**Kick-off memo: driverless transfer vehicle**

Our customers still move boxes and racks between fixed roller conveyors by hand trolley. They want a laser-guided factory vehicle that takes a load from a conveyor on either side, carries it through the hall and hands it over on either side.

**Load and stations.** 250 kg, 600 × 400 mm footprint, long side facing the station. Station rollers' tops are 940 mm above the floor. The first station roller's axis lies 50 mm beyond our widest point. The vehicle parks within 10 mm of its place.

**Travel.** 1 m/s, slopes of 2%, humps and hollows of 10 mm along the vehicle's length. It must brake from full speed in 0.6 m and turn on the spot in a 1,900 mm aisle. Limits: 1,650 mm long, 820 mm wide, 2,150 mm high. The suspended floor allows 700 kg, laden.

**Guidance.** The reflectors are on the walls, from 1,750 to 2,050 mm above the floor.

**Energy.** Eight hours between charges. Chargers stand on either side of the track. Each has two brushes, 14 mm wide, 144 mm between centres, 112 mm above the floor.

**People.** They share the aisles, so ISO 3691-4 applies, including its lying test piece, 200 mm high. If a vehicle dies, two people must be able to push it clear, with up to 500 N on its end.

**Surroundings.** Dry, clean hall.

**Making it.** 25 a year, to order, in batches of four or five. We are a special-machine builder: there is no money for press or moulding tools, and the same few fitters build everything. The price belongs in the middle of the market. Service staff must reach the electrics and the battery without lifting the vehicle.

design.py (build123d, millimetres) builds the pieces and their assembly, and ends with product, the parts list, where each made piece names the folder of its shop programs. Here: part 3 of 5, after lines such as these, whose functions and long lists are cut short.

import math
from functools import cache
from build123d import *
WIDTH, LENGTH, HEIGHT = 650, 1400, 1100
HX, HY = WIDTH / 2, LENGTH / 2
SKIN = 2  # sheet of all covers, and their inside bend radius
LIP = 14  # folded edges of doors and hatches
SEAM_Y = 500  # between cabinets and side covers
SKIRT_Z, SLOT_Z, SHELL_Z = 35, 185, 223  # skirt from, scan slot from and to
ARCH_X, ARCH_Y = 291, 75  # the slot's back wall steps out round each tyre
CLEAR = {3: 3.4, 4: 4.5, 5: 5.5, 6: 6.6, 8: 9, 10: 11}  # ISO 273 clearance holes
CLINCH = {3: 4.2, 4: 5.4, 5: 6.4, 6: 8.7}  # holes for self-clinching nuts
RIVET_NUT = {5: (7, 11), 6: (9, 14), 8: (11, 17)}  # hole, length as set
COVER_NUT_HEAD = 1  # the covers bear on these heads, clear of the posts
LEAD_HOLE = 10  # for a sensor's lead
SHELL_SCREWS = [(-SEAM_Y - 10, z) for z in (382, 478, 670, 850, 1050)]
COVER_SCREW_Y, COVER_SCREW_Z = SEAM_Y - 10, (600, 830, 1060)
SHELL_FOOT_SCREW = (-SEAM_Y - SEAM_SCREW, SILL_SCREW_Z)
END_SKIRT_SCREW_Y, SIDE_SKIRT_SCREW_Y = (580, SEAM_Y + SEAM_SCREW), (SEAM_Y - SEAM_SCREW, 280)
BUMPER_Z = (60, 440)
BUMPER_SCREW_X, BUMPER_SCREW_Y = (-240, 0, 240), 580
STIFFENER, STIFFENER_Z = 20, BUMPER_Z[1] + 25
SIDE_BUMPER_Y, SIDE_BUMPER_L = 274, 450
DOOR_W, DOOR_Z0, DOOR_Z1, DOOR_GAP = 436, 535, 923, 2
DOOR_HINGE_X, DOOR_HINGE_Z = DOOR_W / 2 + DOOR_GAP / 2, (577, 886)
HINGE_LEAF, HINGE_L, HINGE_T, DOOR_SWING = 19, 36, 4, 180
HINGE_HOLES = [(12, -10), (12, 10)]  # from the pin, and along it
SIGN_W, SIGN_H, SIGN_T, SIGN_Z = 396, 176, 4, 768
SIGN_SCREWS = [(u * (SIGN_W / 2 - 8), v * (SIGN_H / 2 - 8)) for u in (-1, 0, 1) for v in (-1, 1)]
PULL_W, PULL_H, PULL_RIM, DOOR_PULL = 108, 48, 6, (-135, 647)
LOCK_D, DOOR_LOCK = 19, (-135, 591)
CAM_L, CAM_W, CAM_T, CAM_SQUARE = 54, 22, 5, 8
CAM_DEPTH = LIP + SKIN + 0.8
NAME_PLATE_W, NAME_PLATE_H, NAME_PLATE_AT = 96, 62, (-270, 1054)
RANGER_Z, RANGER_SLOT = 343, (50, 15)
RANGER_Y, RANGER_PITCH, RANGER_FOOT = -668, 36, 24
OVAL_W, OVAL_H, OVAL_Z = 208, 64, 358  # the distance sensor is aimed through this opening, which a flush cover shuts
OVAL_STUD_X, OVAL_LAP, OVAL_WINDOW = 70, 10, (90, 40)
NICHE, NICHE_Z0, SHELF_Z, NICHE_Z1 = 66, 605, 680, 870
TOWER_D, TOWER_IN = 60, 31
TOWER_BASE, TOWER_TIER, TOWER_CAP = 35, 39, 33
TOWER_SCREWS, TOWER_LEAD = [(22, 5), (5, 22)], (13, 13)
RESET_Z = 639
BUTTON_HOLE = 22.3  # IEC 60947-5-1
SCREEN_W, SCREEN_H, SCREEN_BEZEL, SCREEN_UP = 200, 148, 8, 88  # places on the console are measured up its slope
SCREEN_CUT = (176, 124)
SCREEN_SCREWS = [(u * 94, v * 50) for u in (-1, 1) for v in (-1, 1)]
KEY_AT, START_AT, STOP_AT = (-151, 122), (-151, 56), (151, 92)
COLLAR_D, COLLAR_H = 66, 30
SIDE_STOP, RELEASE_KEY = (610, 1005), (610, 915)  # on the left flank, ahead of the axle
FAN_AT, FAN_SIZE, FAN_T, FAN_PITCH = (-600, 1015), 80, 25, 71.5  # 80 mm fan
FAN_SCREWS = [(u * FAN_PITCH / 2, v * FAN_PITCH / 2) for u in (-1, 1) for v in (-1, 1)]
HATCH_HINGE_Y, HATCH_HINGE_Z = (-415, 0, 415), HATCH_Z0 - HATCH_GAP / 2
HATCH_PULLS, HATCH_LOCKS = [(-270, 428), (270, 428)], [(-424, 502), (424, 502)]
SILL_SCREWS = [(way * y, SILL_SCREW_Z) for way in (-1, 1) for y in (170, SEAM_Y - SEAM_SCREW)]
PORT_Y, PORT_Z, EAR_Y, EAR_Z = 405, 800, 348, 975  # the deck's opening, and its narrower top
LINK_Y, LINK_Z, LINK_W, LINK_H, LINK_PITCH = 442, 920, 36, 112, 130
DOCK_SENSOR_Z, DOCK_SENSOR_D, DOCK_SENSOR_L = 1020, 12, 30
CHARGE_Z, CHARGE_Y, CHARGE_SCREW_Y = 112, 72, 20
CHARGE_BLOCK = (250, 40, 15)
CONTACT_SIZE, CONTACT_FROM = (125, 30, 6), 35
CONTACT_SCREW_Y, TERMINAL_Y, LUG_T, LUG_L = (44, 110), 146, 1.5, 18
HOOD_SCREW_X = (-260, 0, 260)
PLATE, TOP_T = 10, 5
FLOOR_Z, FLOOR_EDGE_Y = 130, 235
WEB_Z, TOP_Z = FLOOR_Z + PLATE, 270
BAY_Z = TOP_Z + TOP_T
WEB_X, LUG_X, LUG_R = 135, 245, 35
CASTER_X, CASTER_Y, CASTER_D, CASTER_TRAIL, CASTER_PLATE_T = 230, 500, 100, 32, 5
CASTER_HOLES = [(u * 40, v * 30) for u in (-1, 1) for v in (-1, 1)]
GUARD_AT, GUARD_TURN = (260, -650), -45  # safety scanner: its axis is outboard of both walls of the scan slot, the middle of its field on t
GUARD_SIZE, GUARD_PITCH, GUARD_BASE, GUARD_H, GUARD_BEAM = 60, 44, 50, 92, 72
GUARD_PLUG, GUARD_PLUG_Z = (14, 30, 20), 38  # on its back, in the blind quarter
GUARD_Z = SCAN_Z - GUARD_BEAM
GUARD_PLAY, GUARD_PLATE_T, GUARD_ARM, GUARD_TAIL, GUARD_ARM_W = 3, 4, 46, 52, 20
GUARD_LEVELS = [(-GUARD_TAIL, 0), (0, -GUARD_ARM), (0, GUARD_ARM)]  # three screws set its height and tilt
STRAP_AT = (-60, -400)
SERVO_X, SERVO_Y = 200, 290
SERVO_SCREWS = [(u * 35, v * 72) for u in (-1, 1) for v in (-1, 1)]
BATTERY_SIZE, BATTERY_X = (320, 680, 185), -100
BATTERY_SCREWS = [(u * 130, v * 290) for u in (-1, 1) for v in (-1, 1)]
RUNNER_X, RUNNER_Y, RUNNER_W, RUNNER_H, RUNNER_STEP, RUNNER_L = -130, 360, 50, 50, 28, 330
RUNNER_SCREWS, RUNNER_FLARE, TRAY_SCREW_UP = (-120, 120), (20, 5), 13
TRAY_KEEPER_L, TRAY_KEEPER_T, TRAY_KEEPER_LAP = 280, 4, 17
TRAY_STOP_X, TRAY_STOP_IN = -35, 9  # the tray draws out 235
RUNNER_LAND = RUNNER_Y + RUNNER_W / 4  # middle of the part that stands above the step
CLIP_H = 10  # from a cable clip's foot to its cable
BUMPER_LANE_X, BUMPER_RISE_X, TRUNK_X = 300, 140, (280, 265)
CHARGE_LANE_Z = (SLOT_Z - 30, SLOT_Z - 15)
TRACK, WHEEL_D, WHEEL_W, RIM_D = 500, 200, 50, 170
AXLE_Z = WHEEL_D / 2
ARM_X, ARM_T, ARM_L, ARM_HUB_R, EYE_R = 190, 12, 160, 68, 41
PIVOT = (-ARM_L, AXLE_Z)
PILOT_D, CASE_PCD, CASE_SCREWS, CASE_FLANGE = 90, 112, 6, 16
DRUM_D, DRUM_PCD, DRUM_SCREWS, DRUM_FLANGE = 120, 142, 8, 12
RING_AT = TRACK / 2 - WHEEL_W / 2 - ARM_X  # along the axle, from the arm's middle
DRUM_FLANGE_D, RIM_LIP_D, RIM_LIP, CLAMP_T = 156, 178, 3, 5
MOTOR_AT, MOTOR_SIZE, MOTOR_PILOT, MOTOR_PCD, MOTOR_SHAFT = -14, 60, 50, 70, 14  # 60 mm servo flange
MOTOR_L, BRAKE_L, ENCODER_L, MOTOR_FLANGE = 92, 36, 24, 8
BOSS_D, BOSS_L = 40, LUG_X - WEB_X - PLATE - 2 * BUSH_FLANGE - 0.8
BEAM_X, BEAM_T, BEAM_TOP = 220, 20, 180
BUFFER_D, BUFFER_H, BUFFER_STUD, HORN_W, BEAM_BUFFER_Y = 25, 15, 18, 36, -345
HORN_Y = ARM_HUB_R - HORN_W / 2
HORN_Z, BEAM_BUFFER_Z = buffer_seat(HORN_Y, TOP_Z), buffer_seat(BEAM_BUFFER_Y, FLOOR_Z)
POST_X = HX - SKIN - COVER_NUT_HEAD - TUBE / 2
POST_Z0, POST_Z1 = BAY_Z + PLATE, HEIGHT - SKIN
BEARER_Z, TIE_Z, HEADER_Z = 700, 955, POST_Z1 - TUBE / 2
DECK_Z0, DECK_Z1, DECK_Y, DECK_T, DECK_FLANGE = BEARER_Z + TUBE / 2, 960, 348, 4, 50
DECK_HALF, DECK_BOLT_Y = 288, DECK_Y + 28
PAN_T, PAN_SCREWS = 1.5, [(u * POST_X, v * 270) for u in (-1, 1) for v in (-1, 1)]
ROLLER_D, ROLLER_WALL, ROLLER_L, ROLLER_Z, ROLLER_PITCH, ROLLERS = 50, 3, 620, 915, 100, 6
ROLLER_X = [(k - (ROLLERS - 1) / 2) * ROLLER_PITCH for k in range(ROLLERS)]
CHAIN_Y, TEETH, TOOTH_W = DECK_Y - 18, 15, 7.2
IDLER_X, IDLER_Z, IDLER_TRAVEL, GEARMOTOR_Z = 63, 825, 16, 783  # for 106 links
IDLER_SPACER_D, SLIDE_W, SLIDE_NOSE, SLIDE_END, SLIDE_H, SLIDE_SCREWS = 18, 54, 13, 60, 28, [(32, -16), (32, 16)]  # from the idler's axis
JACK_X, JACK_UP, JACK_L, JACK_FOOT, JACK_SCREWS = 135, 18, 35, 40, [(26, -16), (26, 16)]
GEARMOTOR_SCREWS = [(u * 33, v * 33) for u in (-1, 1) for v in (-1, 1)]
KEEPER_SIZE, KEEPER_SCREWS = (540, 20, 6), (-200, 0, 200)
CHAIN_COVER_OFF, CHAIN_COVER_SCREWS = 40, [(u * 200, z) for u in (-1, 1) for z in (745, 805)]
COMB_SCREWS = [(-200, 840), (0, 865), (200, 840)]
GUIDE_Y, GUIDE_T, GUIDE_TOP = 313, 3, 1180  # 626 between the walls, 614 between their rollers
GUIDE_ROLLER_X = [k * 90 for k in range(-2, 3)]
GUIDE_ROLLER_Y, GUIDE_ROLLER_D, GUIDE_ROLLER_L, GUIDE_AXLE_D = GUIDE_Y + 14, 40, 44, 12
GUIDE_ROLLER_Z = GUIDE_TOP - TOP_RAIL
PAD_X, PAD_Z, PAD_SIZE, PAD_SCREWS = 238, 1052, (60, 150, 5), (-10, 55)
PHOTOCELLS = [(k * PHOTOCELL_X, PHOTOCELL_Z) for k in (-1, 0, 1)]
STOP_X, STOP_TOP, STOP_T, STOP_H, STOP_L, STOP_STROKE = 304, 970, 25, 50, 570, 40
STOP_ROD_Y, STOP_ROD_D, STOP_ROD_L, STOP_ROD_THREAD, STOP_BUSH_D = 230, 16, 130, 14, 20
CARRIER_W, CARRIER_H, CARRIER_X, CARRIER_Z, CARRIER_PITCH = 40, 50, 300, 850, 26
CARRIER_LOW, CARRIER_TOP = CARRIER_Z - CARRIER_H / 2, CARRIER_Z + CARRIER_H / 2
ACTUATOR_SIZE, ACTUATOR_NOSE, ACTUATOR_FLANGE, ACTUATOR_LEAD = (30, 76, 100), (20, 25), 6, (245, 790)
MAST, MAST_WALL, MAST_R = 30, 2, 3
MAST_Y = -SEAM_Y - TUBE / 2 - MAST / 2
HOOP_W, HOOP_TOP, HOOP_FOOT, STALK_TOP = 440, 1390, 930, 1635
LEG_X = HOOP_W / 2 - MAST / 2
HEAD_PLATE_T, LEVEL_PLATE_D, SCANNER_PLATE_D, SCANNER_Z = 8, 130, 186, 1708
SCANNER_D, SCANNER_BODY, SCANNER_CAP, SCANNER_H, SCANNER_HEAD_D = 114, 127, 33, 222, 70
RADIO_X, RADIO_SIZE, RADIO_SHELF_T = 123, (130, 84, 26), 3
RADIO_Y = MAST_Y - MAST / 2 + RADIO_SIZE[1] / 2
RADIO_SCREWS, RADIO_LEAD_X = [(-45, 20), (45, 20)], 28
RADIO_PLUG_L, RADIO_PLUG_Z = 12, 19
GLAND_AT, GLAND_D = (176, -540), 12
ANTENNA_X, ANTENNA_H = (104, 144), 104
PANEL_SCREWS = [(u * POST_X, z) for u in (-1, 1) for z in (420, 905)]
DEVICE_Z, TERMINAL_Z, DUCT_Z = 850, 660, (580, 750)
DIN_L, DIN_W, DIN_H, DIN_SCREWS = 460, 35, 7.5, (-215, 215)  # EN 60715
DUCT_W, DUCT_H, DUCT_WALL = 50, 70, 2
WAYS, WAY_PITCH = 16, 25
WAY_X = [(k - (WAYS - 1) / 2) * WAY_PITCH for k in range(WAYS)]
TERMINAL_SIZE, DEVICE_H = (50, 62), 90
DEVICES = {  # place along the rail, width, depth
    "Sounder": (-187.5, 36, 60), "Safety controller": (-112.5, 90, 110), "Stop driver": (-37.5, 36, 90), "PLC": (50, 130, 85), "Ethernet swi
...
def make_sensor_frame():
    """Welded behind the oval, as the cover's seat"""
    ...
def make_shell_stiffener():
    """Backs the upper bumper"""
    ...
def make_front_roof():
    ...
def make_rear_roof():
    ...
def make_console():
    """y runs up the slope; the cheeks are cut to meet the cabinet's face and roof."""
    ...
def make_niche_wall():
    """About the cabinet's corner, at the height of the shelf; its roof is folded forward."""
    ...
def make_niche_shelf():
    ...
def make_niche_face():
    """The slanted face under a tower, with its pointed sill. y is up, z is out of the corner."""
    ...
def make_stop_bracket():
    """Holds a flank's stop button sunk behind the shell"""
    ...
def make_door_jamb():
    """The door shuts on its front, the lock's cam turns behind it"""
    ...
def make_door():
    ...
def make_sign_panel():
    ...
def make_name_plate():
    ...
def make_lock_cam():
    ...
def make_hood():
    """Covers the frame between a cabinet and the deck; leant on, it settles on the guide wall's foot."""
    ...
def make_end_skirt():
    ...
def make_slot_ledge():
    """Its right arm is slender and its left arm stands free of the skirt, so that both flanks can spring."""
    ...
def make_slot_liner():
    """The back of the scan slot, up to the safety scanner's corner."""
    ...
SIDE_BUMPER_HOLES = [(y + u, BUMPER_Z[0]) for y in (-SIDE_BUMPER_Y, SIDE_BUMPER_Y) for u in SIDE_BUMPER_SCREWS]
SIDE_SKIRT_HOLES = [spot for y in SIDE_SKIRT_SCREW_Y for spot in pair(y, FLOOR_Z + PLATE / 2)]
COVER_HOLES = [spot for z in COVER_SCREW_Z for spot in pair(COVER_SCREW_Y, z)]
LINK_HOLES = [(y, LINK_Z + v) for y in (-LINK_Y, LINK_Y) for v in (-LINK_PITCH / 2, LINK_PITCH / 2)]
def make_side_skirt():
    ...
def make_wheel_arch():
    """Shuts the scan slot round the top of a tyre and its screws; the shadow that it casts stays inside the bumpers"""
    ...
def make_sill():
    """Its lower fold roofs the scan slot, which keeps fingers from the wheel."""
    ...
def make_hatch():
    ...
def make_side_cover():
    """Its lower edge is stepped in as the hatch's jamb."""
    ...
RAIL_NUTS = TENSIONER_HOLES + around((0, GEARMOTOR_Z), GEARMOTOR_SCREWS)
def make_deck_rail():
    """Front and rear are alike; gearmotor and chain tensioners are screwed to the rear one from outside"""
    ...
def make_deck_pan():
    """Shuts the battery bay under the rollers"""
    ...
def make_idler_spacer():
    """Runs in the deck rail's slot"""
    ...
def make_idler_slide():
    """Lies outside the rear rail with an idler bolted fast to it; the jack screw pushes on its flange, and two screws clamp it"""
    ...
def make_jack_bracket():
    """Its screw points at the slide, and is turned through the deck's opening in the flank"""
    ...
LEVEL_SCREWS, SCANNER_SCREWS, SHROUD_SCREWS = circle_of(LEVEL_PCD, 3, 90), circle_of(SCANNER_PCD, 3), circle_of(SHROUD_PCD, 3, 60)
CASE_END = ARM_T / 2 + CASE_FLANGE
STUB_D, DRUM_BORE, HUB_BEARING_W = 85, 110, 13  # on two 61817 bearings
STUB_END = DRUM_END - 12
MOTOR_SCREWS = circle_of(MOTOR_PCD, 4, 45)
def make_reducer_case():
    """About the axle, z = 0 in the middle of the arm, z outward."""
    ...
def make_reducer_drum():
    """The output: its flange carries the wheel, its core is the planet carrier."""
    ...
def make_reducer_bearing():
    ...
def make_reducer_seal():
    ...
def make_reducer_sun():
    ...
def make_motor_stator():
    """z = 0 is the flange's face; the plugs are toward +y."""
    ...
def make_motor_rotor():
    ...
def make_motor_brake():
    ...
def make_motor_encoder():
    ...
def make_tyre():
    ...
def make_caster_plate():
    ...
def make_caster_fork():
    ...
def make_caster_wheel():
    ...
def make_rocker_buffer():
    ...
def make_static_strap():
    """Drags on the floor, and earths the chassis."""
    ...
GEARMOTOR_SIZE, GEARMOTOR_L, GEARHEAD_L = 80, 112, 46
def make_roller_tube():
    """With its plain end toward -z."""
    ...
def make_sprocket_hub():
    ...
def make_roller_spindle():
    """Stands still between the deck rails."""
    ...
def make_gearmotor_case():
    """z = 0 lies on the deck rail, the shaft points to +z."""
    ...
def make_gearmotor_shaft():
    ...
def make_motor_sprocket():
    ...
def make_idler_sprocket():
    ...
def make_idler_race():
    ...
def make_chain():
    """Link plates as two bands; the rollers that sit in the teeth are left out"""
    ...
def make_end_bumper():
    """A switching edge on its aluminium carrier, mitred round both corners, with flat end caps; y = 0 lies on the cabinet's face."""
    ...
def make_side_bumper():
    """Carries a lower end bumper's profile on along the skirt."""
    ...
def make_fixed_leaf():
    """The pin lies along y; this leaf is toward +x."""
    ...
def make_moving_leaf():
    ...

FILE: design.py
def make_flush_pull():
    w, h = PULL_W - 2 * PULL_RIM, PULL_H - 2 * PULL_RIM
    with BuildPart() as pull:
        slab(PULL_W, PULL_H, 0, 2.5, 4)
        slab(w, h, -LIP, 0, 2)
        with BuildSketch(Plane.YZ):
            mirrored((h / 2, -SKIN - 6), (h / 2 + 0.8, -SKIN - 0.6), (h / 2 + 0.8, -SKIN - 0.05))
        extrude(amount=w / 4, both=True)
        slab(w - 3, h - 3, 1.5 - LIP, 0, 2, CUT)
        block(2 - w / 2, w / 2 - 2, 1.5 - h / 2, h / 2 - 10, 0, 2.5, 2, CUT)
    return pull.part


LOCK_PLUG_D, LOCK_LUG = 12, 40


def lock_barrel(w, h):
    with BuildPart() as barrel:
        slab(w, h, 0, 4, 4) if h > w else turned((0, 0), (w, 0), (w, 2), (w - 5, 4), (0, 4))
        peg(LOCK_D, -LIP, 0)
        hole(LOCK_PLUG_D + 0.06, -LIP, 4)
        turned((0, -8.05), (16, -8.05), (16, -3.95), (0, -3.95), angle=90 + LOCK_LUG, mode=CUT)  # a quarter turn
    return barrel.part


def make_door_lock():
    return lock_barrel(24, 24)


def make_hatch_lock():
    return lock_barrel(28, 70)


def make_lock_plug():
    end = -CAM_DEPTH - CAM_T + 0.3
    with BuildPart() as plug:
        peg(LOCK_PLUG_D, -CAM_DEPTH, 4)
        turned((0, -8), (15.8, -8), (15.8, -4), (0, -4), angle=LOCK_LUG)
        slab(CAM_SQUARE, CAM_SQUARE, end, -CAM_DEPTH)
        slab(8, 1.6, -3, 4, mode=CUT)
        hole(6, end, end + 13)
    return plug.part


def ring_nut(thread, flats):
    with BuildPart() as nut:
        hexagon(flats, 0, 4)
        hole(thread, 0, 4)
    return nut.part


BUTTON_L = 40


def button_barrel():
    peg(22, -16, 0)
    peg(19, -BUTTON_L, -16)


def make_push_button():
    with BuildPart() as button:
        button_barrel()
        turned((0, 0), (29, 0), (29, 7), (27, 9), (23, 9), (23, 7), (22, 7), (22, 11), (18, 12), (0, 12))
    return button.part


def make_key_switch():
    with BuildPart() as switch:
        button_barrel()
        turned((0, 0), (29, 0), (29, 5), (24, 9), (0, 9))
        slab(1.8, 9, 4, 9, mode=CUT)
    return switch.part


def make_rescue_socket():
    with BuildPart() as socket:
        button_barrel()
        peg(29, 0, 12)
        hole(18, 2, 12)
        block(-1.5, 1.5, 7, 10, 2, 12)  # key
    return socket.part


def make_stop_button():
    with BuildPart() as button:
        button_barrel()
        turned((0, 0), (28, 0), (28, 14), (40, 16), (40, COLLAR_H - 6), (32, COLLAR_H - 2), (0, COLLAR_H))
    return button.part


def make_stop_collar():
    with BuildPart() as collar:
        turned((BUTTON_HOLE, 0), (COLLAR_D - 8, 0), (COLLAR_D, 6), (COLLAR_D, COLLAR_H), (COLLAR_D - 5, COLLAR_H), (COLLAR_D - 5, 7), (COLLAR_D - 11, SKIN), (BUTTON_HOLE, SKIN))
    return collar.part


GLASS, SCREEN_DEPTH = (154, 92), 34


def make_screen_case():
    with BuildPart() as case:
        slab(SCREEN_W, SCREEN_H, 0, SCREEN_BEZEL, 4)
        chamfer(case.edges().group_by(Axis.Z)[-1], 1.5)
        slab(*SCREEN_CUT, -SCREEN_DEPTH, 0, 3)
        slab(*GLASS, SCREEN_BEZEL - 3, SCREEN_BEZEL, mode=CUT)
        hole(3, 0, SCREEN_BEZEL - 1, SCREEN_SCREWS)
    return case.part


def make_screen_glass():
    with BuildPart() as glass:
        slab(*GLASS, SCREEN_BEZEL - 3, SCREEN_BEZEL - 1)
    return glass.part


def make_tower_base():
    with BuildPart() as base:
        turned((0, 0), (TOWER_D - 4, 0), (TOWER_D, 2), (TOWER_D, TOWER_BASE), (0, TOWER_BASE))
        hole(4, 0, 10, TOWER_SCREWS)
    return base.part


def make_tower_lamp():
    with BuildPart() as lamp:
        peg(TOWER_D, 0, TOWER_TIER)
        chamfer(lamp.edges().filter_by(GeomType.CIRCLE), 0.8)
    return lamp.part


def make_tower_cap():
    with BuildPart() as cap:
        peg(TOWER_D, 0, TOWER_CAP)
        fillet(cap.edges().sort_by(Axis.Z)[-1], 4)
    return cap.part


def make_fan():
    with BuildPart() as fan:
        slab(FAN_SIZE, FAN_SIZE, -FAN_T, 0, 3)
        hole(FAN_SIZE - 4, -FAN_T, 0)
        peg(32, -FAN_T, -3)
        with Locations((0, 0, -FAN_T / 2)), PolarLocations(26, 7):
            Box(22, 18, 1.2, rotation=(40, 0, 0))
        slab(FAN_SIZE, 4, -FAN_T, 2.5 - FAN_T)
        hole(4, -FAN_T, 0, FAN_SCREWS)
    return fan.part


LINK_DEPTH = 24


def make_optical_link():
    with BuildPart() as link:
        slab(LINK_W + 6, LINK_PITCH + 14, -LINK_DEPTH, -SKIN, 3)
        slab(LINK_W, LINK_H, -SKIN, 1, 2)
        slab(LINK_W - 12, LINK_H - 16, 0, 1, 2, CUT)
        hole(4, -12, -SKIN, [(0, -LINK_PITCH / 2), (0, LINK_PITCH / 2)])
    return link.part


def make_dock_sensor():
    with BuildPart() as sensor:
        turned((0, 1.5), (10, 1.5), (10, 2), (15, 2), (17, 1), (17, 0), (DOCK_SENSOR_D, 0), (DOCK_SENSOR_D, 4 - DOCK_SENSOR_L), (7, -DOCK_SENSOR_L), (0, -DOCK_SENSOR_L))
    return sensor.part


def make_ranger():
    with BuildPart() as ranger:
        slab(56, 24, 0, 28, 3)
        hole(12, 27, 28, pair(12))
        hole(4, 0, 9, pair(RANGER_PITCH / 2))
    return ranger.part


def make_guard_base():
    """The middle of its field is toward +x."""
    depth, width, height = GUARD_PLUG
    with BuildPart() as base:
        slab(GUARD_SIZE, GUARD_SIZE, 0, GUARD_BASE, 8)
        block(-GUARD_SIZE / 2 - depth, -GUARD_SIZE / 2, -width / 2, width / 2, GUARD_PLUG_Z - height / 2, GUARD_PLUG_Z + height / 2)
        hole(5, 0, 12, pair(GUARD_PITCH / 2))
    return base.part


def make_guard_hood():
    with BuildPart() as hood:
        turned((0, GUARD_BASE), (58, GUARD_BASE), (58, GUARD_BASE + 6), (54, GUARD_BASE + 6), (46, GUARD_H - 3), (42, GUARD_H), (0, GUARD_H))
    return hood.part


SCANNER_PLUG_END = 92


def make_scanner_body():
    with BuildPart() as body:
        peg(SCANNER_D, 0, SCANNER_BODY)
        block(-22, 22, -SCANNER_D, 5 - SCANNER_D / 2, 45, 105, mode=CUT)
        block(0, SCANNER_D / 2 + 3, -15, 15, 4, 26)
        hole(5, 0, 12, SCANNER_SCREWS)
    return body.part


def make_scanner_cap():
    top = SCANNER_BODY + SCANNER_CAP
    with BuildPart() as cap:
        turned((0, SCANNER_BODY), (SCANNER_D + 4, SCANNER_BODY), (SCANNER_D + 4, top - 14), (SCANNER_D - 14, top), (30.06, top), (30.06, top - 15), (40.2, top - 15), (40.2, top - 25.2), (0, top - 25.2))
    return cap.part


def make_scanner_head():
    low = SCANNER_BODY + SCANNER_CAP
    with BuildPart() as head:
        turned((0, low + 0.5), (SCANNER_HEAD_D, low + 0.5), (SCANNER_HEAD_D - 5, SCANNER_H), (0, SCANNER_H))
        fillet(head.edges().sort_by(Axis.Z)[-1], 12)
        peg(30, low - 15.1, low + 0.5)
        peg(40, low - 25.1, low - 15.1)
        hole(32, SCANNER_HEAD_D / 2 - 7, SCANNER_HEAD_D, [(0, low + 30)], Plane.XZ)  # lens
    return head.part


def make_scanner_plug():
    with BuildPart() as plug:
        turned((0, 0), (13, 0), (13, 18), (9, SCANNER_PLUG_END - SCANNER_D / 2 - 3), (0, SCANNER_PLUG_END - SCANNER_D / 2 - 3))
    return plug.part


def make_radio():
    w, d, h = RADIO_SIZE
    with BuildPart() as radio:
        slab(w, d, 0, h, 5)
        chamfer(radio.edges().group_by(Axis.Z)[-1], 2)
        hole(4, 0, 11, RADIO_SCREWS)
        hole(6, d / 2 - 8, d / 2, [(x - RADIO_X, h / 2) for x in ANTENNA_X], Plane.XZ)
    return radio.part

def make_radio_plug():
    with BuildPart() as plug:
        turned((0, 0), (13, 0), (13, RADIO_PLUG_L - 4), (8, RADIO_PLUG_L), (0, RADIO_PLUG_L))
    return plug.part


def make_antenna():
    with BuildPart() as antenna:
        peg(6, -7, 0)
        peg(11, 0, 20)
        turned((0, -7), (12, -7), (12, 22), (9, 40), (7, ANTENNA_H - 2), (4, ANTENNA_H), (0, ANTENNA_H), at=Plane((0, 0, 19), x_dir=(1, 0, 0), z_dir=(0, 1, 0)))
    return antenna.part


# ---------------------------------------------------------------- bought: electrics


def make_battery():
    w, d, h = BATTERY_SIZE
    with BuildPart() as battery:
        slab(w, d, 0, h - 20, 6)
        slab(w + 3, d + 3, h - 20, h, 7)
        for y in (-d / 3, d / 3):  # carrying handles
            block(-65, 65, y - 8, y + 8, h, h + 38)
            block(-53, 53, y - 8, y + 8, h, h + 28, mode=CUT)
        block(-w / 2 - 2, -w / 2, -25, 25, 85, 115)  # charge gauge
        block(w / 2, w / 2 + 22, 190, 310, 100, 130, 3)  # keyed sockets: power, charge, CAN
        hole(6, 0, 12, BATTERY_SCREWS)
    return battery.part


SERVO_SIZE = (100, 130, 48)


def make_servo_drive():
    w, d, h = SERVO_SIZE
    with BuildPart() as drive:
        slab(w, d + 28, 0, 3, 4)
        slab(w, d, 3, h, 3)
        with BuildSketch(Plane.XY.offset(h)):
            boxes([(k * 10, 0) for k in range(-4, 5)], 5, d)
        extrude(amount=-10, mode=CUT)
        block(-w / 2 - 8, -w / 2, -55, 55, 14, 32)  # plugs
        hole(CLEAR[4], 0, 3, SERVO_SCREWS)
    return drive.part


def make_computer():
    w, d, h = COMPUTER_SIZE
    with BuildPart() as computer:
        slab(w + 32, d - 20, 0, SKIN, 4)
        slab(w, d, 0, h, 3)
        with BuildSketch(Plane.XY.offset(h)):
            boxes([(k * 12, 0) for k in range(-6, 7)], 6, d)
        extrude(amount=-10, mode=CUT)
        hole(CLEAR[4], 0, SKIN, COMPUTER_SCREWS)
    return computer.part


def make_din_rail():
    with BuildPart() as rail:
        with BuildSketch(Plane.YZ):
            mirrored((13.5, 0), (13.5, DIN_H - 1), (DIN_W / 2, DIN_H - 1), (DIN_W / 2, DIN_H))
            span(-12.5, 12.5, 1, DIN_H, mode=CUT)
        extrude(amount=DIN_L / 2, both=True)
        hole(CLEAR[4], 0, 1, [(x, 0) for x in DIN_SCREWS])
    return rail.part


def make_duct():
    with BuildPart() as duct:
        slab(DIN_L, DUCT_W, 0, DUCT_H)
        slab(DIN_L, DUCT_W - 2 * DUCT_WALL, DUCT_WALL, DUCT_H, mode=CUT)
        with BuildSketch(Plane.XY.offset(6)):
            boxes([(x, 0) for x in WAY_X] + pair(EDGE_RELAY_X), 12, DUCT_W)
        extrude(amount=DUCT_H, mode=CUT)
        hole(CLEAR[4], 0, DUCT_WALL, [(x, 0) for x in DIN_SCREWS])
    return duct.part


def rail_clip(width):
    """The sprung foot of a device, behind both edges of the rail."""
    with BuildSketch(Plane.YZ) as section:
        for way in (-1, 1):
            Polygon(*[(way * (DIN_W / 2 + u), v) for u, v in ((0.05, 0), (0.05, -1.05), (-0.6, -1.05), (0.4, -5), (1.5, -5), (1.5, 0))], align=None)
    extrude(section.sketch, amount=width / 2, both=True)


def rail_device(width, depth):
    """A DIN-rail housing with a row of terminals on each shoulder."""
    poles = int(width // 9)
    with BuildPart() as device:
        slab(width, DEVICE_H, 0, depth - 14, 2)
        slab(width, 45, depth - 14, depth, 2)
        slab(width - 10, 28, depth - 1, depth, 2, CUT)
        hole(5, depth - 19, depth - 14, [((k - (poles - 1) / 2) * 9, v) for k in range(poles) for v in (-35, 35)])
        rail_clip(width - 4)
    return device.part


def terminal_row(ways):
    w, (h, depth), middles = ways * WAY_PITCH - 2, TERMINAL_SIZE, [(k - (ways - 1) / 2) * WAY_PITCH for k in range(ways)]
    with BuildPart() as strip:
        slab(w, h, 0, depth)
        with BuildSketch(Plane.XY.offset(depth)):
            boxes([(x + WAY_PITCH / 2, 0) for x in middles[:-1]], 1.5, h)
            dots([(x, v) for x in middles for v in (-15, 15)], 6)
        extrude(amount=-6, mode=CUT)
        rail_clip(w - 4)
    return strip.part


def make_cable_lug():
    """Its barrel points to +y."""
    with BuildPart() as lug:
        peg(12, 0, LUG_T)
        block(-3.5, 3.5, 0, LUG_L - 7, 0, LUG_T)
        block(-3.5, 3.5, LUG_L - 9, LUG_L, 0, 7)
        hole(6.4, 0, LUG_T)
    return lug.part


def grommet(wall):
    """Pushed into a lead hole from +z."""
    with BuildPart() as rubber:
        turned((6, 1.5), (LEAD_HOLE + 3, 1.5), (LEAD_HOLE + 3, 0), (LEAD_HOLE, 0), (LEAD_HOLE, -wall), (LEAD_HOLE + 1.4, -wall), (LEAD_HOLE - 1, -wall - 2), (6, -wall - 2))
    return rubber.part


def make_cable_clip():
    """Stuck down on z = 0; the cable runs along y, under its tie."""
    eye = Plane((0, 0, CLIP_H), x_dir=(1, 0, 0), z_dir=(0, 1, 0))
    with BuildPart() as clip:
        slab(20, 20, 0, 2, 2)
        slab(8, 5, 2, CLIP_H - 3)
        peg(11, -2.5, 2.5, plane=eye)
        hole(8.4, -2.5, 2.5, plane=eye)
    return clip.part


# ---------------------------------------------------------------- standard parts

KEY = {3: 2.5, 4: 3, 5: 4, 6: 5, 8: 6, 10: 8}
FLATS = {4: 7, 6: 10, 8: 13, 10: 16, 12: 18}


@cache
def cap_screw(d, length):
    head = {3: 5.5, 4: 7, 5: 8.5, 6: 10, 8: 13, 10: 16}[d]
    with BuildPart() as screw:
        turned((0, -length), (d - 1, -length), (d, 0.5 - length), (d, 0), (head, 0), (head, 0.9 * d), (head - 0.2 * d, d), (0, d))
        hexagon(KEY[d], 0.45 * d, d, CUT)
    return screw.part


@cache
def button_screw(d, length):
    head, high = {4: 7.6, 5: 9.5, 6: 10.5, 8: 14}[d], 0.55 * d
    with BuildPart() as screw:
        turned((0, -length), (d - 1, -length), (d, 0.5 - length), (d, 0), (head, 0), (head, 0.15 * high), (0.8 * head, 0.65 * high), (0.45 * head, high), (0, high))
        hexagon(0.6 * d, 0.4 * high, high, CUT)
    return screw.part


@cache
def sunk_screw(d, length):
    with BuildPart() as screw:
        turned((0, -length), (d - 1, -length), (d, 0.5 - length), (d, -0.62 * d), (2.24 * d, 0), (0, 0))
        hexagon(0.6 * d, -0.44 * d, 0, CUT)
    return screw.part


@cache
def nut(d, height, collar=0):
    with BuildPart() as hex_nut:
        hexagon(FLATS[d], 0, height)
        if collar:
            peg(FLATS[d] - 1, height, height + collar)
        hole(d, 0, height + collar)
    return hex_nut.part


@cache
def clinch_nut(d):
    body, height = {4: (7.9, 2), 5: (8.7, 2), 6: (11, 4)}[d]
    with BuildPart() as pressed:
        turned((d, -0.9), (CLINCH[d], -0.9), (CLINCH[d], 0), (body, 0), (body, height), (d, height))
    return pressed.part


@cache
def rivet_nut(d):
    outside, length = RIVET_NUT[d]
    with BuildPart() as sleeve:
        peg(outside, -length, 0)
        hole(d, -length, 0)
    return sleeve.part


def make_cover_nut():
    """A rivet nut with a flat head; the bulge behind the wall is left out"""
    outside, length = RIVET_NUT[5]
    with BuildPart() as sleeve:
        peg(outside, -length, 0)
        peg(10, 0, COVER_NUT_HEAD)
        hole(5, -length, COVER_NUT_HEAD)
    return sleeve.part


def make_gland():
    with BuildPart() as gland:
        turned((0, -8), (GLAND_D, -8), (GLAND_D, 5.5), (16.8, 5.5), (16.8, 16), (15.6, 18), (GLAND_D, 22), (0, 22))
        hexagon(15, 0, 3.5)
        hole(6.4, -8, 22)
    return gland.part


@cache
def ring(bore, outside, width):
    with BuildPart() as plain:
        peg(outside, 0, width)
        hole(bore, 0, width)
    return plain.part


def make_dowel():
    with BuildPart() as dowel:
        peg(8, 0, 14)
        chamfer(dowel.edges().filter_by(GeomType.CIRCLE), 0.8)
    return dowel.part


def make_stud():
    with BuildPart() as stud:
        turned((0, 0), (4, 0), (4, 11.5), (3, 12), (0, 12))
    return stud.part


def make_set_screw():
    with BuildPart() as screw:
        turned((0, -16), (4, -16), (5, -15.5), (5, 0), (0, 0))
        hexagon(2.5, -4, 0, CUT)
    return screw.part


# ---------------------------------------------------------------- places

PLACES = {}
FLIP = Rot(180, 0, 0)
HALF_TURN = Rot(0, 0, 180)
ORIGIN = [(0, 0)]


def placed(name, piece, places):
    PLACES[name] = places
    return [place * piece for place in places]


def ends(places):
    """At the front (or on the right), then turned half round to the rear (or the left)."""
    return [*places, *[HALF_TURN * place for place in places]]


def on(plane, spots=ORIGIN, n=0, turn=0):
    """Standing on the plane, n above it."""
    return [plane.location * Location((u, v, n), (0, 0, turn)) for u, v in spots]


def under(plane, spots=ORIGIN, n=0):
    return [place * FLIP for place in on(plane, spots, n)]


def up(z, spots=ORIGIN):
    return on(Plane.XY, spots, z)


def down(z, spots=ORIGIN):
    return under(Plane.XY, spots, z)


def within(frames, places):
    return [frame * place for frame in frames for place in places]


def at(origin):
    return [Pos(origin)]


AXLES = ends(on(Plane.YZ, [(0, AXLE_Z)], ARM_X))
MOTORS = within(AXLES, up(MOTOR_AT))
PIVOTS = [Plane((0, *PIVOT), x_dir=(0, side, 0), z_dir=(side, 0, 0)).location for side in (1, -1)]
CASTERS = up(FLOOR_Z, pair(CASTER_X, -CASTER_Y) + pair(CASTER_X, CASTER_Y))
ROCKER_BUFFERS = [Pos(side * x, y, z) for side in (1, -1) for x, y, z in ((ARM_X, HORN_Y, HORN_Z), (BEAM_X, BEAM_BUFFER_Y, BEAM_BUFFER_Z))]
GUARDS = ends([Location((*GUARD_AT, GUARD_Z), (0, 0, GUARD_TURN))])
OVALS = ends(on(FRONT, [(0, OVAL_Z)]))
CORNERS = ends([Pos(-HX, -HY), Location((HX, -HY, 0), (0, 0, 90))])
TOWERS = within(CORNERS, up(SHELF_Z, [(TOWER_IN, TOWER_IN)]))
RESETS = within(CORNERS, on(DIAGONAL, [(0, RESET_Z)]))
STOP_BUTTONS = on(CONSOLE, [STOP_AT]) + ends(on(LEFT, [SIDE_STOP], -COLLAR_H))
KEY_SWITCHES = on(CONSOLE, [KEY_AT]) + ends(on(LEFT, [RELEASE_KEY]))
DOOR_HINGES = ends(on(FRONT, [(DOOR_HINGE_X, z) for z in DOOR_HINGE_Z]))
HATCH_HINGES = ends(on(RIGHT, [(y, HATCH_HINGE_Z) for y in HATCH_HINGE_Y], turn=-90))
DOOR_LOCKS, HATCH_LOCK_PLACES = ends(on(FRONT, [DOOR_LOCK], turn=-90)), ends(on(RIGHT, HATCH_LOCKS, turn=90))
LOCKS = DOOR_LOCKS + HATCH_LOCK_PLACES
PANELS = ends(on(PANEL))
RUNNERS = within(up(BAY_Z, [(RUNNER_X, 0)]), ends(up(0, [(0, -RUNNER_Y)])))
TRAY, BATTERY = up(BAY_Z + RUNNER_STEP, [(RUNNER_X, 0)]), up(BAY_Z + RUNNER_STEP, [(BATTERY_X, 0)])
TRAY_KEEPER_TOP = BAY_Z + RUNNER_H + TRAY_KEEPER_T
CONTACT_FACE = RIGHT.offset(-SKIN - CHARGE_BLOCK[2])
CONTACTS = ends(within(on(CONTACT_FACE, [(0, CHARGE_Z)]), ends(up(0))))
CONTACT_BACK, TERMINALS = CONTACT_FACE.offset(-CONTACT_SIZE[2]), pair(TERMINAL_Y, CHARGE_Z)
DOCK_SENSORS = ends(on(RIGHT, pair(LINK_Y, DOCK_SENSOR_Z)))
ROLLER_AXES = under(Plane.XZ, [(x, ROLLER_Z) for x in ROLLER_X])  # z toward the rear
CHAIN_PLANE = Plane.XZ.offset(-CHAIN_Y)  # z toward the front
REAR_WEB = Plane.XZ.offset(-DECK_Y)
REAR_BACK = Plane((0, DECK_Y + DECK_T, 0), x_dir=(-1, 0, 0), z_dir=(0, 1, 0))  # the rear rail's outer face
FRONT_WEB = Plane.XZ.offset(DECK_Y + DECK_T)
GUIDE_FACE = Plane((0, -GUIDE_Y, 0), x_dir=(-1, 0, 0), z_dir=(0, 1, 0))
GUIDE_AXES = ends(down(GUIDE_ROLLER_Z, [(x, -GUIDE_ROLLER_Y) for x in GUIDE_ROLLER_X]))
IDLERS, GEARMOTOR = pair(IDLER_X, IDLER_Z), [(0, GEARMOTOR_Z)]
SLIDES, JACKS = [within(on(REAR_BACK, [(0, IDLER_Z)]), ends(up(0, [(x, 0)]))) for x in (IDLER_X, JACK_X)]
COVER_STANDOFFS = CHAIN_COVER_SCREWS + COMB_SCREWS
STOP_RODS = [(STOP_X, -STOP_ROD_Y), (STOP_X, STOP_ROD_Y)]
ACTUATORS = ends(up(CARRIER_LOW, [(STOP_X, 0)]))
CARRIER_INSIDE, CARRIER_OUTSIDE = CARRIER_X - CARRIER_W / 2, CARRIER_X + CARRIER_W / 2
DECK_BOLTS = half_turned(pair(POST_X, -DECK_BOLT_Y))
MAST_AXIS = up(0, [(0, MAST_Y)])
MAST_FRONT = Plane.XZ.offset(MAST / 2 - MAST_Y)
MAST_FACES = within(MAST_AXIS, ends(on(Plane.XZ, n=MAST / 2)))
SCANNER = within(MAST_AXIS, up(SCANNER_Z))
RADIO = up(HOOP_TOP, [(RADIO_X, RADIO_Y)])
HINGES, MOVING_HOLES = DOOR_HINGES + HATCH_HINGES, [(-u, v) for u, v in HINGE_HOLES]
PAD_HOLES = [spot for v in PAD_SCREWS for spot in pair(PAD_X, PAD_Z + v)]
KEEPER_HOLES = [(x, CHAIN_Y) for x in KEEPER_SCREWS]
HOOD_HOLES, HOOP_HOLES = [(x, -SEAM_Y) for x in HOOD_SCREW_X], pair(LEG_X, TIE_Z) + pair(LEG_X, HEADER_Z)


def cover_nuts(hand):
    """Of the right flank's front (hand 1) or rear post."""
    return on(RIGHT, [(hand * y, z) for y, z in SHELL_SCREWS] + [(-hand * COVER_SCREW_Y, z) for z in COVER_SCREW_Z], -SKIN - COVER_NUT_HEAD)


def post_nuts(hand):
    return within([PANELS[hand < 0]], up(-SKIN, [(x, z) for x, z in PANEL_SCREWS if x * hand > 0]))


def charge_clips(side):
    spots = [(side * y, CHARGE_LANE_Z[k]) for k, y in ((0, 230), (1, 30), (1, 270))]
    return [place * FLIP for place in on(RIGHT if side > 0 else LEFT, spots, -SKIN, 90)]


def bumper_screws(z):
    return ends(under(FRONT, [(x, z) for x in BUMPER_SCREW_X], -SKIN) + under(RIGHT, [(-BUMPER_SCREW_Y, z)], -SKIN) + under(LEFT, [(BUMPER_SCREW_Y, z)], -SKIN))


def on_rail(name, end):
    return placed(name, rail_device(*DEVICES[name][1:]), within([PANELS[end]], up(DIN_H, [(DEVICES[name][0], DEVICE_Z)])))


if __name__ == "__main__":
    push_button, tower_lamp, button_nut = make_push_button(), make_tower_lamp(), ring_nut(22, 27)
    assembly = Compound(children=[
        *placed("Front floor plate", make_front_floor_plate(), at(FLOOR_AT)),  # Front floor plate
        *placed("Floor plate", make_floor_plate(), ends(at(FLOOR_AT))[1:]),  # Floor plate
        *placed("Web", make_web(), up(AXLE_Z, [(WEB_X, 0), (-WEB_X, 0)])),  # Web
        *placed("Front bulkhead", make_front_bulkhead(), up(WEB_Z, [(0, -SEAM_Y)])),  # Front bulkhead
        *placed("Bulkhead", make_bulkhead(), up(WEB_Z, [(0, SEAM_Y)])),  # Bulkhead
        *placed("Pivot lug", make_pivot_lug(), up(AXLE_Z, [(LUG_X, -ARM_L), (-LUG_X, -ARM_L)])),  # Pivot lug
        *placed("Top plate", make_top_plate(), up(TOP_Z)),  # Top plate
        *placed("Sill lug", make_sill_lug(), ends(on(RIGHT, SILL_SCREWS + pair(*SHELL_FOOT_SCREW), -SKIN))),  # Sill lug
        *placed("Swing arm", make_swing_arm(), up(AXLE_Z, [(ARM_X, 0), (-ARM_X, 0)])),  # Swing arm
        *placed("Pivot boss", make_pivot_boss(), within(PIVOTS, up(ARM_X))),  # Pivot boss
        *placed("Rocker beam", make_rocker_beam(), up(AXLE_Z, [(BEAM_X, -ARM_L), (-BEAM_X, -ARM_L)])),  # Rocker beam
        *placed("Caster pad", make_caster_pad(), [CASTERS[1], CASTERS[0] * HALF_TURN]),  # Caster pad
        *placed("Rocker buffer", make_rocker_buffer(), ROCKER_BUFFERS),  # Rocker buffer
        *placed("Pivot bush", make_pivot_bush(), within(PIVOTS, up(ARM_X + BOSS_L / 2) + down(ARM_X - BOSS_L / 2))),  # Pivot bush
        *placed("Pivot pin", make_pivot_pin(), within(PIVOTS, up(WEB_X + PLATE / 2))),  # Pivot pin
        *placed("Pivot washer", ring(13, 24, 2.5), within(PIVOTS, down(WEB_X - PLATE / 2))),  # Pivot washer
        *placed("Pivot nut", nut(12, 10.8, 3.6), within(PIVOTS, down(WEB_X - PLATE / 2 - 2.5))),  # Pivot nut
        *placed("Reducer case", make_reducer_case(), AXLES),  # Reducer case
        *placed("Reducer drum", make_reducer_drum(), AXLES),  # Reducer drum
        *placed("Reducer sun", make_reducer_sun(), AXLES),  # Reducer sun
        *placed("Reducer bearing", make_reducer_bearing(), within(AXLES, up(RING_AT) + up(STUB_END - HUB_BEARING_W))),  # Reducer bearing
        *placed("Reducer seal", make_reducer_seal(), within(AXLES, up(CASE_END + 2))),  # Reducer seal
        *placed("Reducer screw", cap_screw(6, 25), within(AXLES, down(-ARM_T / 2, circle_of(CASE_PCD, CASE_SCREWS)))),  # Reducer screw
        *placed("Motor stator", make_motor_stator(), MOTORS),  # Motor stator
        *placed("Motor rotor", make_motor_rotor(), MOTORS),  # Motor rotor
        *placed("Motor brake", make_motor_brake(), MOTORS),  # Motor brake
        *placed("Motor encoder", make_motor_encoder(), MOTORS),  # Motor encoder
        *placed("Motor screw", cap_screw(5, 16), within(MOTORS, down(-MOTOR_FLANGE, MOTOR_SCREWS))),  # Motor screw
        *placed("Adapter ring", make_adapter_ring(), within(AXLES, up(RING_AT))),  # Adapter ring
        *placed("Tyre", make_tyre(), within(AXLES, up(RING_AT))),  # Tyre
        *placed("Clamp ring", make_clamp_ring(), within(AXLES, up(RING_AT + WHEEL_W))),  # Clamp ring
        *placed("Wheel screw", cap_screw(6, 65), within(AXLES, up(RING_AT + WHEEL_W + CLAMP_T, circle_of(DRUM_PCD, DRUM_SCREWS)))),  # Wheel screw
        *placed("Caster plate", make_caster_plate(), CASTERS),  # Caster plate
        *placed("Caster fork", make_caster_fork(), CASTERS),  # Caster fork
        *placed("Caster wheel", make_caster_wheel(), within(CASTERS, on(Plane.YZ, [(CASTER_TRAIL, CASTER_D / 2 - FLOOR_Z)]))),  # Caster wheel
        *placed("Caster screw", cap_screw(8, 14), within(CASTERS, down(-CASTER_PLATE_T, CASTER_HOLES))),  # Caster screw
        *placed("Static strap", make_static_strap(), up(FLOOR_Z, [STRAP_AT])),  # Static strap
        *placed("Strap screw", button_screw(6, 12), down(FLOOR_Z - 3, [STRAP_AT])),  # Strap screw
        *placed("Floor clip", make_cable_clip(), ends(down(FLOOR_Z, pair(BUMPER_LANE_X, -330) + pair(BUMPER_LANE_X, -520)))),  # Floor clip
        *placed("Bay clip", make_cable_clip(), up(BAY_Z, [(x, way * y) for x, y in zip(TRUNK_X, (170, 110)) for way in (-1, 1)])),  # Bay clip
        *placed("Levelling plate", make_levelling_plate(), GUARDS),  # Levelling plate
        *placed("Height screw", cap_screw(6, 30), within(GUARDS, down(-GUARD_PLATE_T, GUARD_LEVELS))),  # Height screw
        *placed("Height nut", nut(6, 3), within(GUARDS, up(0, GUARD_LEVELS) + up(FLOOR_Z - GUARD_Z - 3, GUARD_LEVELS))),  # Height nut
        *placed("Safety scanner base", make_guard_base(), GUARDS),  # Safety scanner base
        *placed("Safety scanner hood", make_guard_hood(), GUARDS),  # Safety scanner hood
        *placed("Safety scanner screw", cap_screw(5, 12), within(GUARDS, down(-GUARD_PLATE_T, pair(GUARD_PITCH / 2)))),  # Safety scanner screw
        *placed("Ranger bracket", make_ranger_bracket(), ends(up(BAY_Z, [(0, RANGER_Y)]))),  # Ranger bracket
        *placed("Ranger bracket screw", button_screw(5, 8), up(BAY_Z + SKIN, RANGER_HOLES)),  # Ranger bracket screw
        *placed("Distance sensor", make_ranger(), ends(on(Plane.XZ, [(0, RANGER_Z)], -RANGER_Y))),  # Distance sensor
        *placed("Distance sensor screw", button_screw(4, 10), ends(under(Plane.XZ, pair(RANGER_PITCH / 2, RANGER_Z), -RANGER_Y - SKIN))),  # Distance sensor screw
        *placed("Servo drive", make_servo_drive(), up(BAY_Z, [(SERVO_X, -SERVO_Y), (SERVO_X, SERVO_Y)])),  # Servo drive
        *placed("Servo drive screw", cap_screw(4, 8), up(BAY_Z + 3, SERVO_HOLES)),  # Servo drive screw
        *placed("Battery runner", make_battery_runner(), RUNNERS),  # Battery runner
        *placed("Tray keeper", make_tray_keeper(), within(RUNNERS, up(RUNNER_H))),  # Tray keeper
        *placed("Runner screw", cap_screw(5, 60), up(TRAY_KEEPER_TOP, RUNNER_HOLES)),  # Runner screw
        *placed("Battery tray", make_battery_tray(), TRAY),  # Battery tray
        *placed("Battery", make_battery(), within(BATTERY, up(SKIN))),  # Battery
        *placed("Battery screw", button_screw(6, 12), within(BATTERY, down(0, BATTERY_SCREWS))),  # Battery screw
        *placed("Tray screw", cap_screw(6, 16), under(Plane.YZ, pair(RUNNER_LAND, BAY_Z + RUNNER_STEP + TRAY_SCREW_UP), RUNNER_X - RUNNER_L / 2 - SKIN)),  # Tray screw
        *placed("Tray stop screw", cap_screw(6, 16), up(TRAY_KEEPER_TOP, [(RUNNER_X + TRAY_STOP_X, way * (RUNNER_Y - TRAY_STOP_IN)) for way in (-1, 1)])),  # Tray stop screw
        *placed("Post foot", make_post_foot(), ends(up(BAY_Z, [(POST_X, -SEAM_Y), (POST_X, SEAM_Y)]))),  # Post foot
        *placed("Right hand post", make_right_hand_post(), ends(up(POST_Z0, [(POST_X, -SEAM_Y)]))),  # Right hand post
        *placed("Left hand post", make_left_hand_post(), ends(up(POST_Z0, [(POST_X, SEAM_Y)]))),  # Left hand post
        *placed("Lifting plug", make_lifting_plug(), ends(up(POST_Z1, [(POST_X, -SEAM_Y), (POST_X, SEAM_Y)]))),  # Lifting plug
        *placed("Bearer", make_bearer(), ends(up(BEARER_Z, [(POST_X, 0)]))),  # Bearer
        *placed("Cross rail", make_cross_rail(), ends([Pos(0, -SEAM_Y, z) for z in (BEARER_Z, TIE_Z, HEADER_Z)])),  # Cross rail
        *placed("Post nut", rivet_nut(5), ends(post_nuts(1) + post_nuts(-1))),  # Post nut
        *placed("Cover nut", make_cover_nut(), ends(cover_nuts(1) + cover_nuts(-1))),  # Cover nut
        *placed("Hood nut", rivet_nut(5), ends(up(POST_Z1, HOOD_HOLES))),  # Hood nut
        *placed("Pan nut", rivet_nut(5), ends(up(DECK_Z0, [(x, y) for x, y in PAN_SCREWS if x > 0]))),  # Pan nut
        *placed("Hoop nut", rivet_nut(6), on(MAST_FRONT, HOOP_HOLES, -MAST)),  # Hoop nut
        *placed("Deck nut", rivet_nut(8), ends(up(DECK_Z0, [(POST_X, -DECK_BOLT_Y), (POST_X, DECK_BOLT_Y)]))),  # Deck nut
        *placed("Frame dowel", make_dowel(), up(TOP_Z, FRAME_DOWELS)),  # Frame dowel
        *placed("Frame bolt", cap_screw(10, 30), up(POST_Z0, FRAME_BOLTS)),  # Frame bolt
        *placed("Frame nut", nut(10, 8.4, 3), down(TOP_Z, FRAME_BOLTS)),  # Frame nut
        *placed("Front shell", make_front_shell(), at(SHELL_AT)),  # Front shell
        *placed("Rear shell", make_rear_shell(), ends(at(SHELL_AT))[1:]),  # Rear shell
        *placed("Front roof", make_front_roof(), at(ROOF_AT)),  # Front roof
        *placed("Roof gland", make_gland(), up(HEIGHT, [GLAND_AT])),  # Roof gland
        *placed("Gland nut", ring_nut(GLAND_D, 15), down(HEIGHT - SKIN, [GLAND_AT])),  # Gland nut
        *placed("Rear roof", make_rear_roof(), ends(at(ROOF_AT))[1:]),  # Rear roof
        *placed("Console", make_console(), on(CONSOLE)),  # Console
        *placed("Niche wall", make_niche_wall(), within(CORNERS, up(SHELF_Z))),  # Niche wall
        *placed("Niche shelf", make_niche_shelf(), within(CORNERS, up(SHELF_Z))),  # Niche shelf
        *placed("Niche face", make_niche_face(), within(CORNERS, on(DIAGONAL, [(0, NICHE_Z0)]))),  # Niche face
        *placed("Stop bracket", make_stop_bracket(), STOP_BUTTONS[1:]),  # Stop bracket
        *placed("Door jamb", make_door_jamb(), ends(up(DOOR_Z0 - DOOR_GAP, [(0, -HY)]))),  # Door jamb
        *placed("Shell stiffener", make_shell_stiffener(), ends(up(STIFFENER_Z, [(0, SKIN + STIFFENER / 2 - HY)]))),  # Shell stiffener
        *placed("Sensor frame", make_sensor_frame(), within(OVALS, up(-SKIN))),  # Sensor frame
        *placed("Sensor cover", make_sensor_cover(), OVALS),  # Sensor cover
        *placed("Sensor cover stud", make_stud(), within(OVALS, down(0, pair(OVAL_STUD_X)))),  # Sensor cover stud
        *placed("Sensor cover nut", nut(4, 3.2, 1.8), within(OVALS, down(-2 * SKIN, pair(OVAL_STUD_X)))),  # Sensor cover nut
        *placed("Shell screw", button_screw(5, 16), ends(on(RIGHT, SHELL_HOLES) + on(LEFT, [(-y, z) for y, z in SHELL_HOLES]))),  # Shell screw
        *placed("Hood", make_hood(), ends(at(HOOD_AT))),  # Hood
        *placed("Hood grommet", grommet(SKIN), ends(on(Plane.XZ, PHOTOCELLS, EAR_Y + SKIN))),  # Hood grommet
        *placed("Hood screw", button_screw(5, 12), ends(up(HEIGHT, HOOD_HOLES))),  # Hood screw
        *placed("Name plate", make_name_plate(), on(FRONT, [NAME_PLATE_AT])),  # Name plate
        *placed("Door", make_door(), ends(at(DOOR_AT))),  # Door
        *placed("Sign panel", make_sign_panel(), ends(on(FRONT, [(0, SIGN_Z)]))),  # Sign panel
        *placed("Sign screw", button_screw(4, 8), ends(on(FRONT, around((0, SIGN_Z), SIGN_SCREWS), SIGN_T))),  # Sign screw

        *placed("Sign nut", clinch_nut(4), ends(under(FRONT, around((0, SIGN_Z), SIGN_SCREWS), -SKIN))),  # Sign nut
        *placed("Fixed leaf", make_fixed_leaf(), HINGES),  # Fixed leaf
        *placed("Moving leaf", make_moving_leaf(), HINGES),  # Moving leaf
        *placed("Fixed leaf screw", sunk_screw(4, 8), within(HINGES, up(HINGE_T, HINGE_HOLES))),  # Fixed leaf screw
        *placed("Fixed leaf nut", clinch_nut(4), within(HINGES, down(-SKIN, HINGE_HOLES))),  # Fixed leaf nut
        *placed("Moving leaf screw", sunk_screw(4, 8), within(HINGES, up(HINGE_T, MOVING_HOLES))),  # Moving leaf screw
        *placed("Moving leaf nut", clinch_nut(4), within(HINGES, down(-SKIN, MOVING_HOLES))),  # Moving leaf nut
        *placed("Flush pull", make_flush_pull(), ends(on(FRONT, [DOOR_PULL])) + ends(on(RIGHT, HATCH_PULLS))),  # Flush pull
        *placed("Door lock", make_door_lock(), DOOR_LOCKS),  # Door lock
        *placed("Hatch lock", make_hatch_lock(), HATCH_LOCK_PLACES),  # Hatch lock
        *placed("Door lock plug", make_lock_plug(), DOOR_LOCKS),  # Door lock plug
        *placed("Hatch lock plug", make_lock_plug(), HATCH_LOCK_PLACES),  # Hatch lock plug
        *placed("Lock nut", ring_nut(LOCK_D, 22), within(LOCKS, down(-SKIN))),  # Lock nut
        *placed("Lock cam", make_lock_cam(), within(LOCKS, up(-CAM_DEPTH))),  # Lock cam
        *placed("Cam screw", button_screw(6, 12), within(LOCKS, down(-CAM_DEPTH - CAM_T))),  # Cam screw
        *placed("Touchscreen", make_screen_case(), on(CONSOLE, [(0, SCREEN_UP)])),  # Touchscreen
        *placed("Touchscreen glass", make_screen_glass(), on(CONSOLE, [(0, SCREEN_UP)])),  # Touchscreen glass
        *placed("Touchscreen screw", cap_screw(3, 8), under(CONSOLE, around((0, SCREEN_UP), SCREEN_SCREWS), -SKIN)),  # Touchscreen screw
        *placed("Start button", push_button, on(CONSOLE, [START_AT])),  # Start button
        *placed("Reset button", push_button, RESETS),  # Reset button
        *placed("Key switch", make_key_switch(), KEY_SWITCHES),  # Key switch
        *placed("Stop collar", make_stop_collar(), STOP_BUTTONS),  # Stop collar
        *placed("Stop button", make_stop_button(), within(STOP_BUTTONS, up(SKIN))),  # Stop button
        *placed("Button nut", button_nut, within(on(CONSOLE, [START_AT]) + KEY_SWITCHES + STOP_BUTTONS + RESETS, down(-SKIN))),  # Button nut
        *placed("Tower base", make_tower_base(), TOWERS),  # Tower base
        *placed("Green lamp", tower_lamp, within(TOWERS, up(TOWER_BASE))),  # Green lamp
        *placed("Amber lamp", tower_lamp, within(TOWERS, up(TOWER_BASE + TOWER_TIER))),  # Amber lamp
        *placed("Red lamp", tower_lamp, within(TOWERS, up(TOWER_BASE + 2 * TOWER_TIER))),  # Red lamp
        *placed("Tower cap", make_tower_cap(), within(TOWERS, up(TOWER_BASE + 3 * TOWER_TIER))),  # Tower cap
        *placed("Tower screw", button_screw(4, 10), within(TOWERS, down(-SKIN, TOWER_SCREWS))),  # Tower screw
        *placed("Fan", make_fan(), ends(on(RIGHT, [FAN_AT], -SKIN))),  # Fan
        *placed("Fan screw", button_screw(4, 12), ends(on(RIGHT, around(FAN_AT, FAN_SCREWS)))),  # Fan screw
        *placed("End bumper", make_end_bumper(), [place for z in BUMPER_Z for place in ends(up(z, [(0, -HY)]))]),  # End bumper
        *placed("End bumper screw", button_screw(5, 10), [place for z in BUMPER_Z for place in bumper_screws(z)]),  # End bumper screw
        *placed("Side bumper", make_side_bumper(), ends(up(BUMPER_Z[0], [(HX, -SIDE_BUMPER_Y), (HX, SIDE_BUMPER_Y)]))),  # Side bumper
        *placed("Side bumper screw", button_screw(5, 10), ends(under(RIGHT, SIDE_BUMPER_HOLES, -SKIN))),  # Side bumper screw
        *placed("End skirt", make_end_skirt(), ends(at(SKIRT_AT))),  # End skirt
        *placed("Slot ledge", make_slot_ledge(), ends(at(LEDGE_AT))),  # Slot ledge
        *placed("Slot liner", make_slot_liner(), ends(at(LEDGE_AT))),  # Slot liner
        *placed("End skirt screw", button_screw(5, 12), ends([place for y in END_SKIRT_SCREW_Y for place in on(RIGHT, [(-y, FLOOR_Z + PLATE / 2)]) + on(LEFT, [(y, FLOOR_Z + PLATE / 2)])])),  # End skirt screw
        *placed("Side skirt", make_side_skirt(), ends(at(SIDE_SKIRT_AT))),  # Side skirt
        *placed("Wheel arch", make_wheel_arch(), ends(up(SLOT_Z, [(ARCH_X, 0)]))),  # Wheel arch
        *placed("Side skirt screw", button_screw(5, 12), ends(on(RIGHT, SIDE_SKIRT_HOLES))),  # Side skirt screw
        *placed("Charge block", make_charge_block(), ends(on(RIGHT, [(0, CHARGE_Z)], -SKIN))),  # Charge block
        *placed("Charge block screw", button_screw(5, 16), ends(on(RIGHT, pair(CHARGE_SCREW_Y, CHARGE_Z)))),  # Charge block screw
        *placed("Charge contact", make_charge_contact(), CONTACTS),  # Charge contact
        *placed("Contact screw", button_screw(4, 14), within(CONTACTS, down(-CONTACT_SIZE[2], [(y, 0) for y in CONTACT_SCREW_Y]))),  # Contact screw
        *placed("Terminal screw", cap_screw(6, 20), ends(on(CONTACT_FACE, TERMINALS))),  # Terminal screw
        *placed("Cable lug", make_cable_lug(), ends([place * HALF_TURN for place in under(CONTACT_BACK, TERMINALS)])),  # Cable lug
        *placed("Terminal washer", ring(6.4, 12, 1.6), ends(under(CONTACT_BACK, TERMINALS, -LUG_T))),  # Terminal washer
        *placed("Contact nut", nut(6, 5.2, 1.8), ends(under(CONTACT_BACK, TERMINALS, -LUG_T - 1.6))),  # Contact nut
        *placed("Skirt clip", make_cable_clip(), charge_clips(1) + charge_clips(-1)),  # Skirt clip
        *placed("Sill", make_sill(), ends(at(SILL_AT))),  # Sill
        *placed("Sill screw", button_screw(5, 12), ends(on(RIGHT, SILL_SCREWS))),  # Sill screw
        *placed("Hatch", make_hatch(), ends(at(HATCH_AT))),  # Hatch
        *placed("Side cover", make_side_cover(), ends(at(COVER_AT))),  # Side cover
        *placed("Side cover screw", button_screw(5, 16), ends(on(RIGHT, COVER_HOLES))),  # Side cover screw
        *placed("Optical link", make_optical_link(), ends(on(RIGHT, pair(LINK_Y, LINK_Z)))),  # Optical link
        *placed("Optical link screw", button_screw(4, 10), ends(on(RIGHT, LINK_HOLES))),  # Optical link screw
        *placed("Dock sensor", make_dock_sensor(), DOCK_SENSORS),  # Dock sensor
        *placed("Dock sensor nut", ring_nut(DOCK_SENSOR_D, 17), within(DOCK_SENSORS, down(-SKIN))),  # Dock sensor nut
        *placed("Deck pan", make_deck_pan(), up(DECK_Z0)),  # Deck pan
        *placed("Pan screw", button_screw(5, 12), up(DECK_Z0 + PAN_T, PAN_SCREWS)),  # Pan screw
        *placed("Rail grommet", grommet(DECK_T), on(FRONT_WEB, pair(*ACTUATOR_LEAD))),  # Rail grommet
        *placed("Deck rail", make_deck_rail(), ends(at(RAIL_AT))),  # Deck rail
        *placed("Rail nut", clinch_nut(6), on(REAR_WEB, RAIL_NUTS)),  # Rail nut
        *placed("Deck bolt", cap_screw(8, 20), up(DECK_Z0 + DECK_T, DECK_BOLTS)),  # Deck bolt
        *placed("Roller tube", make_roller_tube(), ROLLER_AXES),  # Roller tube
        *placed("Sprocket hub", make_sprocket_hub(), within(ROLLER_AXES, up(ROLLER_L / 2))),  # Sprocket hub
        *placed("Roller spindle", make_roller_spindle(), ROLLER_AXES),  # Roller spindle
        *placed("Spindle screw", cap_screw(8, 16), ends(on(FRONT_WEB, [(x, ROLLER_Z) for x in ROLLER_X]))),  # Spindle screw
        *placed("Gearmotor case", make_gearmotor_case(), on(REAR_WEB, GEARMOTOR, -DECK_T)),  # Gearmotor case
        *placed("Gearmotor shaft", make_gearmotor_shaft(), on(REAR_WEB, GEARMOTOR, -DECK_T)),  # Gearmotor shaft
        *placed("Gearmotor screw", cap_screw(6, 55), on(REAR_BACK, around(*GEARMOTOR, GEARMOTOR_SCREWS), GEARHEAD_L)),  # Gearmotor screw
        *placed("Motor sprocket", make_motor_sprocket(), on(CHAIN_PLANE, GEARMOTOR)),  # Motor sprocket
        *placed("Sprocket set screw", make_set_screw(), within(on(CHAIN_PLANE, GEARMOTOR), on(Plane.XZ, [(0, 10)], 7.5 + 16))),  # Sprocket set screw
        *placed("Idler sprocket", make_idler_sprocket(), on(CHAIN_PLANE, IDLERS)),  # Idler sprocket
        *placed("Idler race", make_idler_race(), on(CHAIN_PLANE, IDLERS)),  # Idler race
        *placed("Idler spacer", make_idler_spacer(), on(REAR_WEB, IDLERS, -DECK_T)),  # Idler spacer
        *placed("Idler bolt", cap_screw(10, 50), on(CHAIN_PLANE, IDLERS, 6)),  # Idler bolt
        *placed("Idler washer", ring(10.5, 20, 2), within(SLIDES, up(DECK_T))),  # Idler washer
        *placed("Idler nut", nut(10, 8.4, 3), within(SLIDES, up(DECK_T + 2))),  # Idler nut
        *placed("Idler slide", make_idler_slide(), SLIDES),  # Idler slide
        *placed("Slide washer", ring(6.4, 12, 1.6), within(SLIDES, up(DECK_T, SLIDE_SCREWS))),  # Slide washer
        *placed("Slide screw", cap_screw(6, 16), within(SLIDES, up(DECK_T + 1.6, SLIDE_SCREWS))),  # Slide screw
        *placed("Jack bracket", make_jack_bracket(), JACKS),  # Jack bracket
        *placed("Jack bracket screw", cap_screw(6, 12), within(JACKS, up(DECK_T, JACK_SCREWS))),  # Jack bracket screw
        *placed("Jack screw", cap_screw(6, JACK_L), within(SLIDES, on(Plane.YZ, [(0, JACK_UP)], SLIDE_END + JACK_L))),  # Jack screw
        *placed("Jack nut", nut(6, 5.2), within(JACKS, on(Plane.YZ, [(0, JACK_UP)], DECK_T))),  # Jack nut
        *placed("Chain", make_chain(), on(CHAIN_PLANE, [(0, ROLLER_Z)])),  # Chain
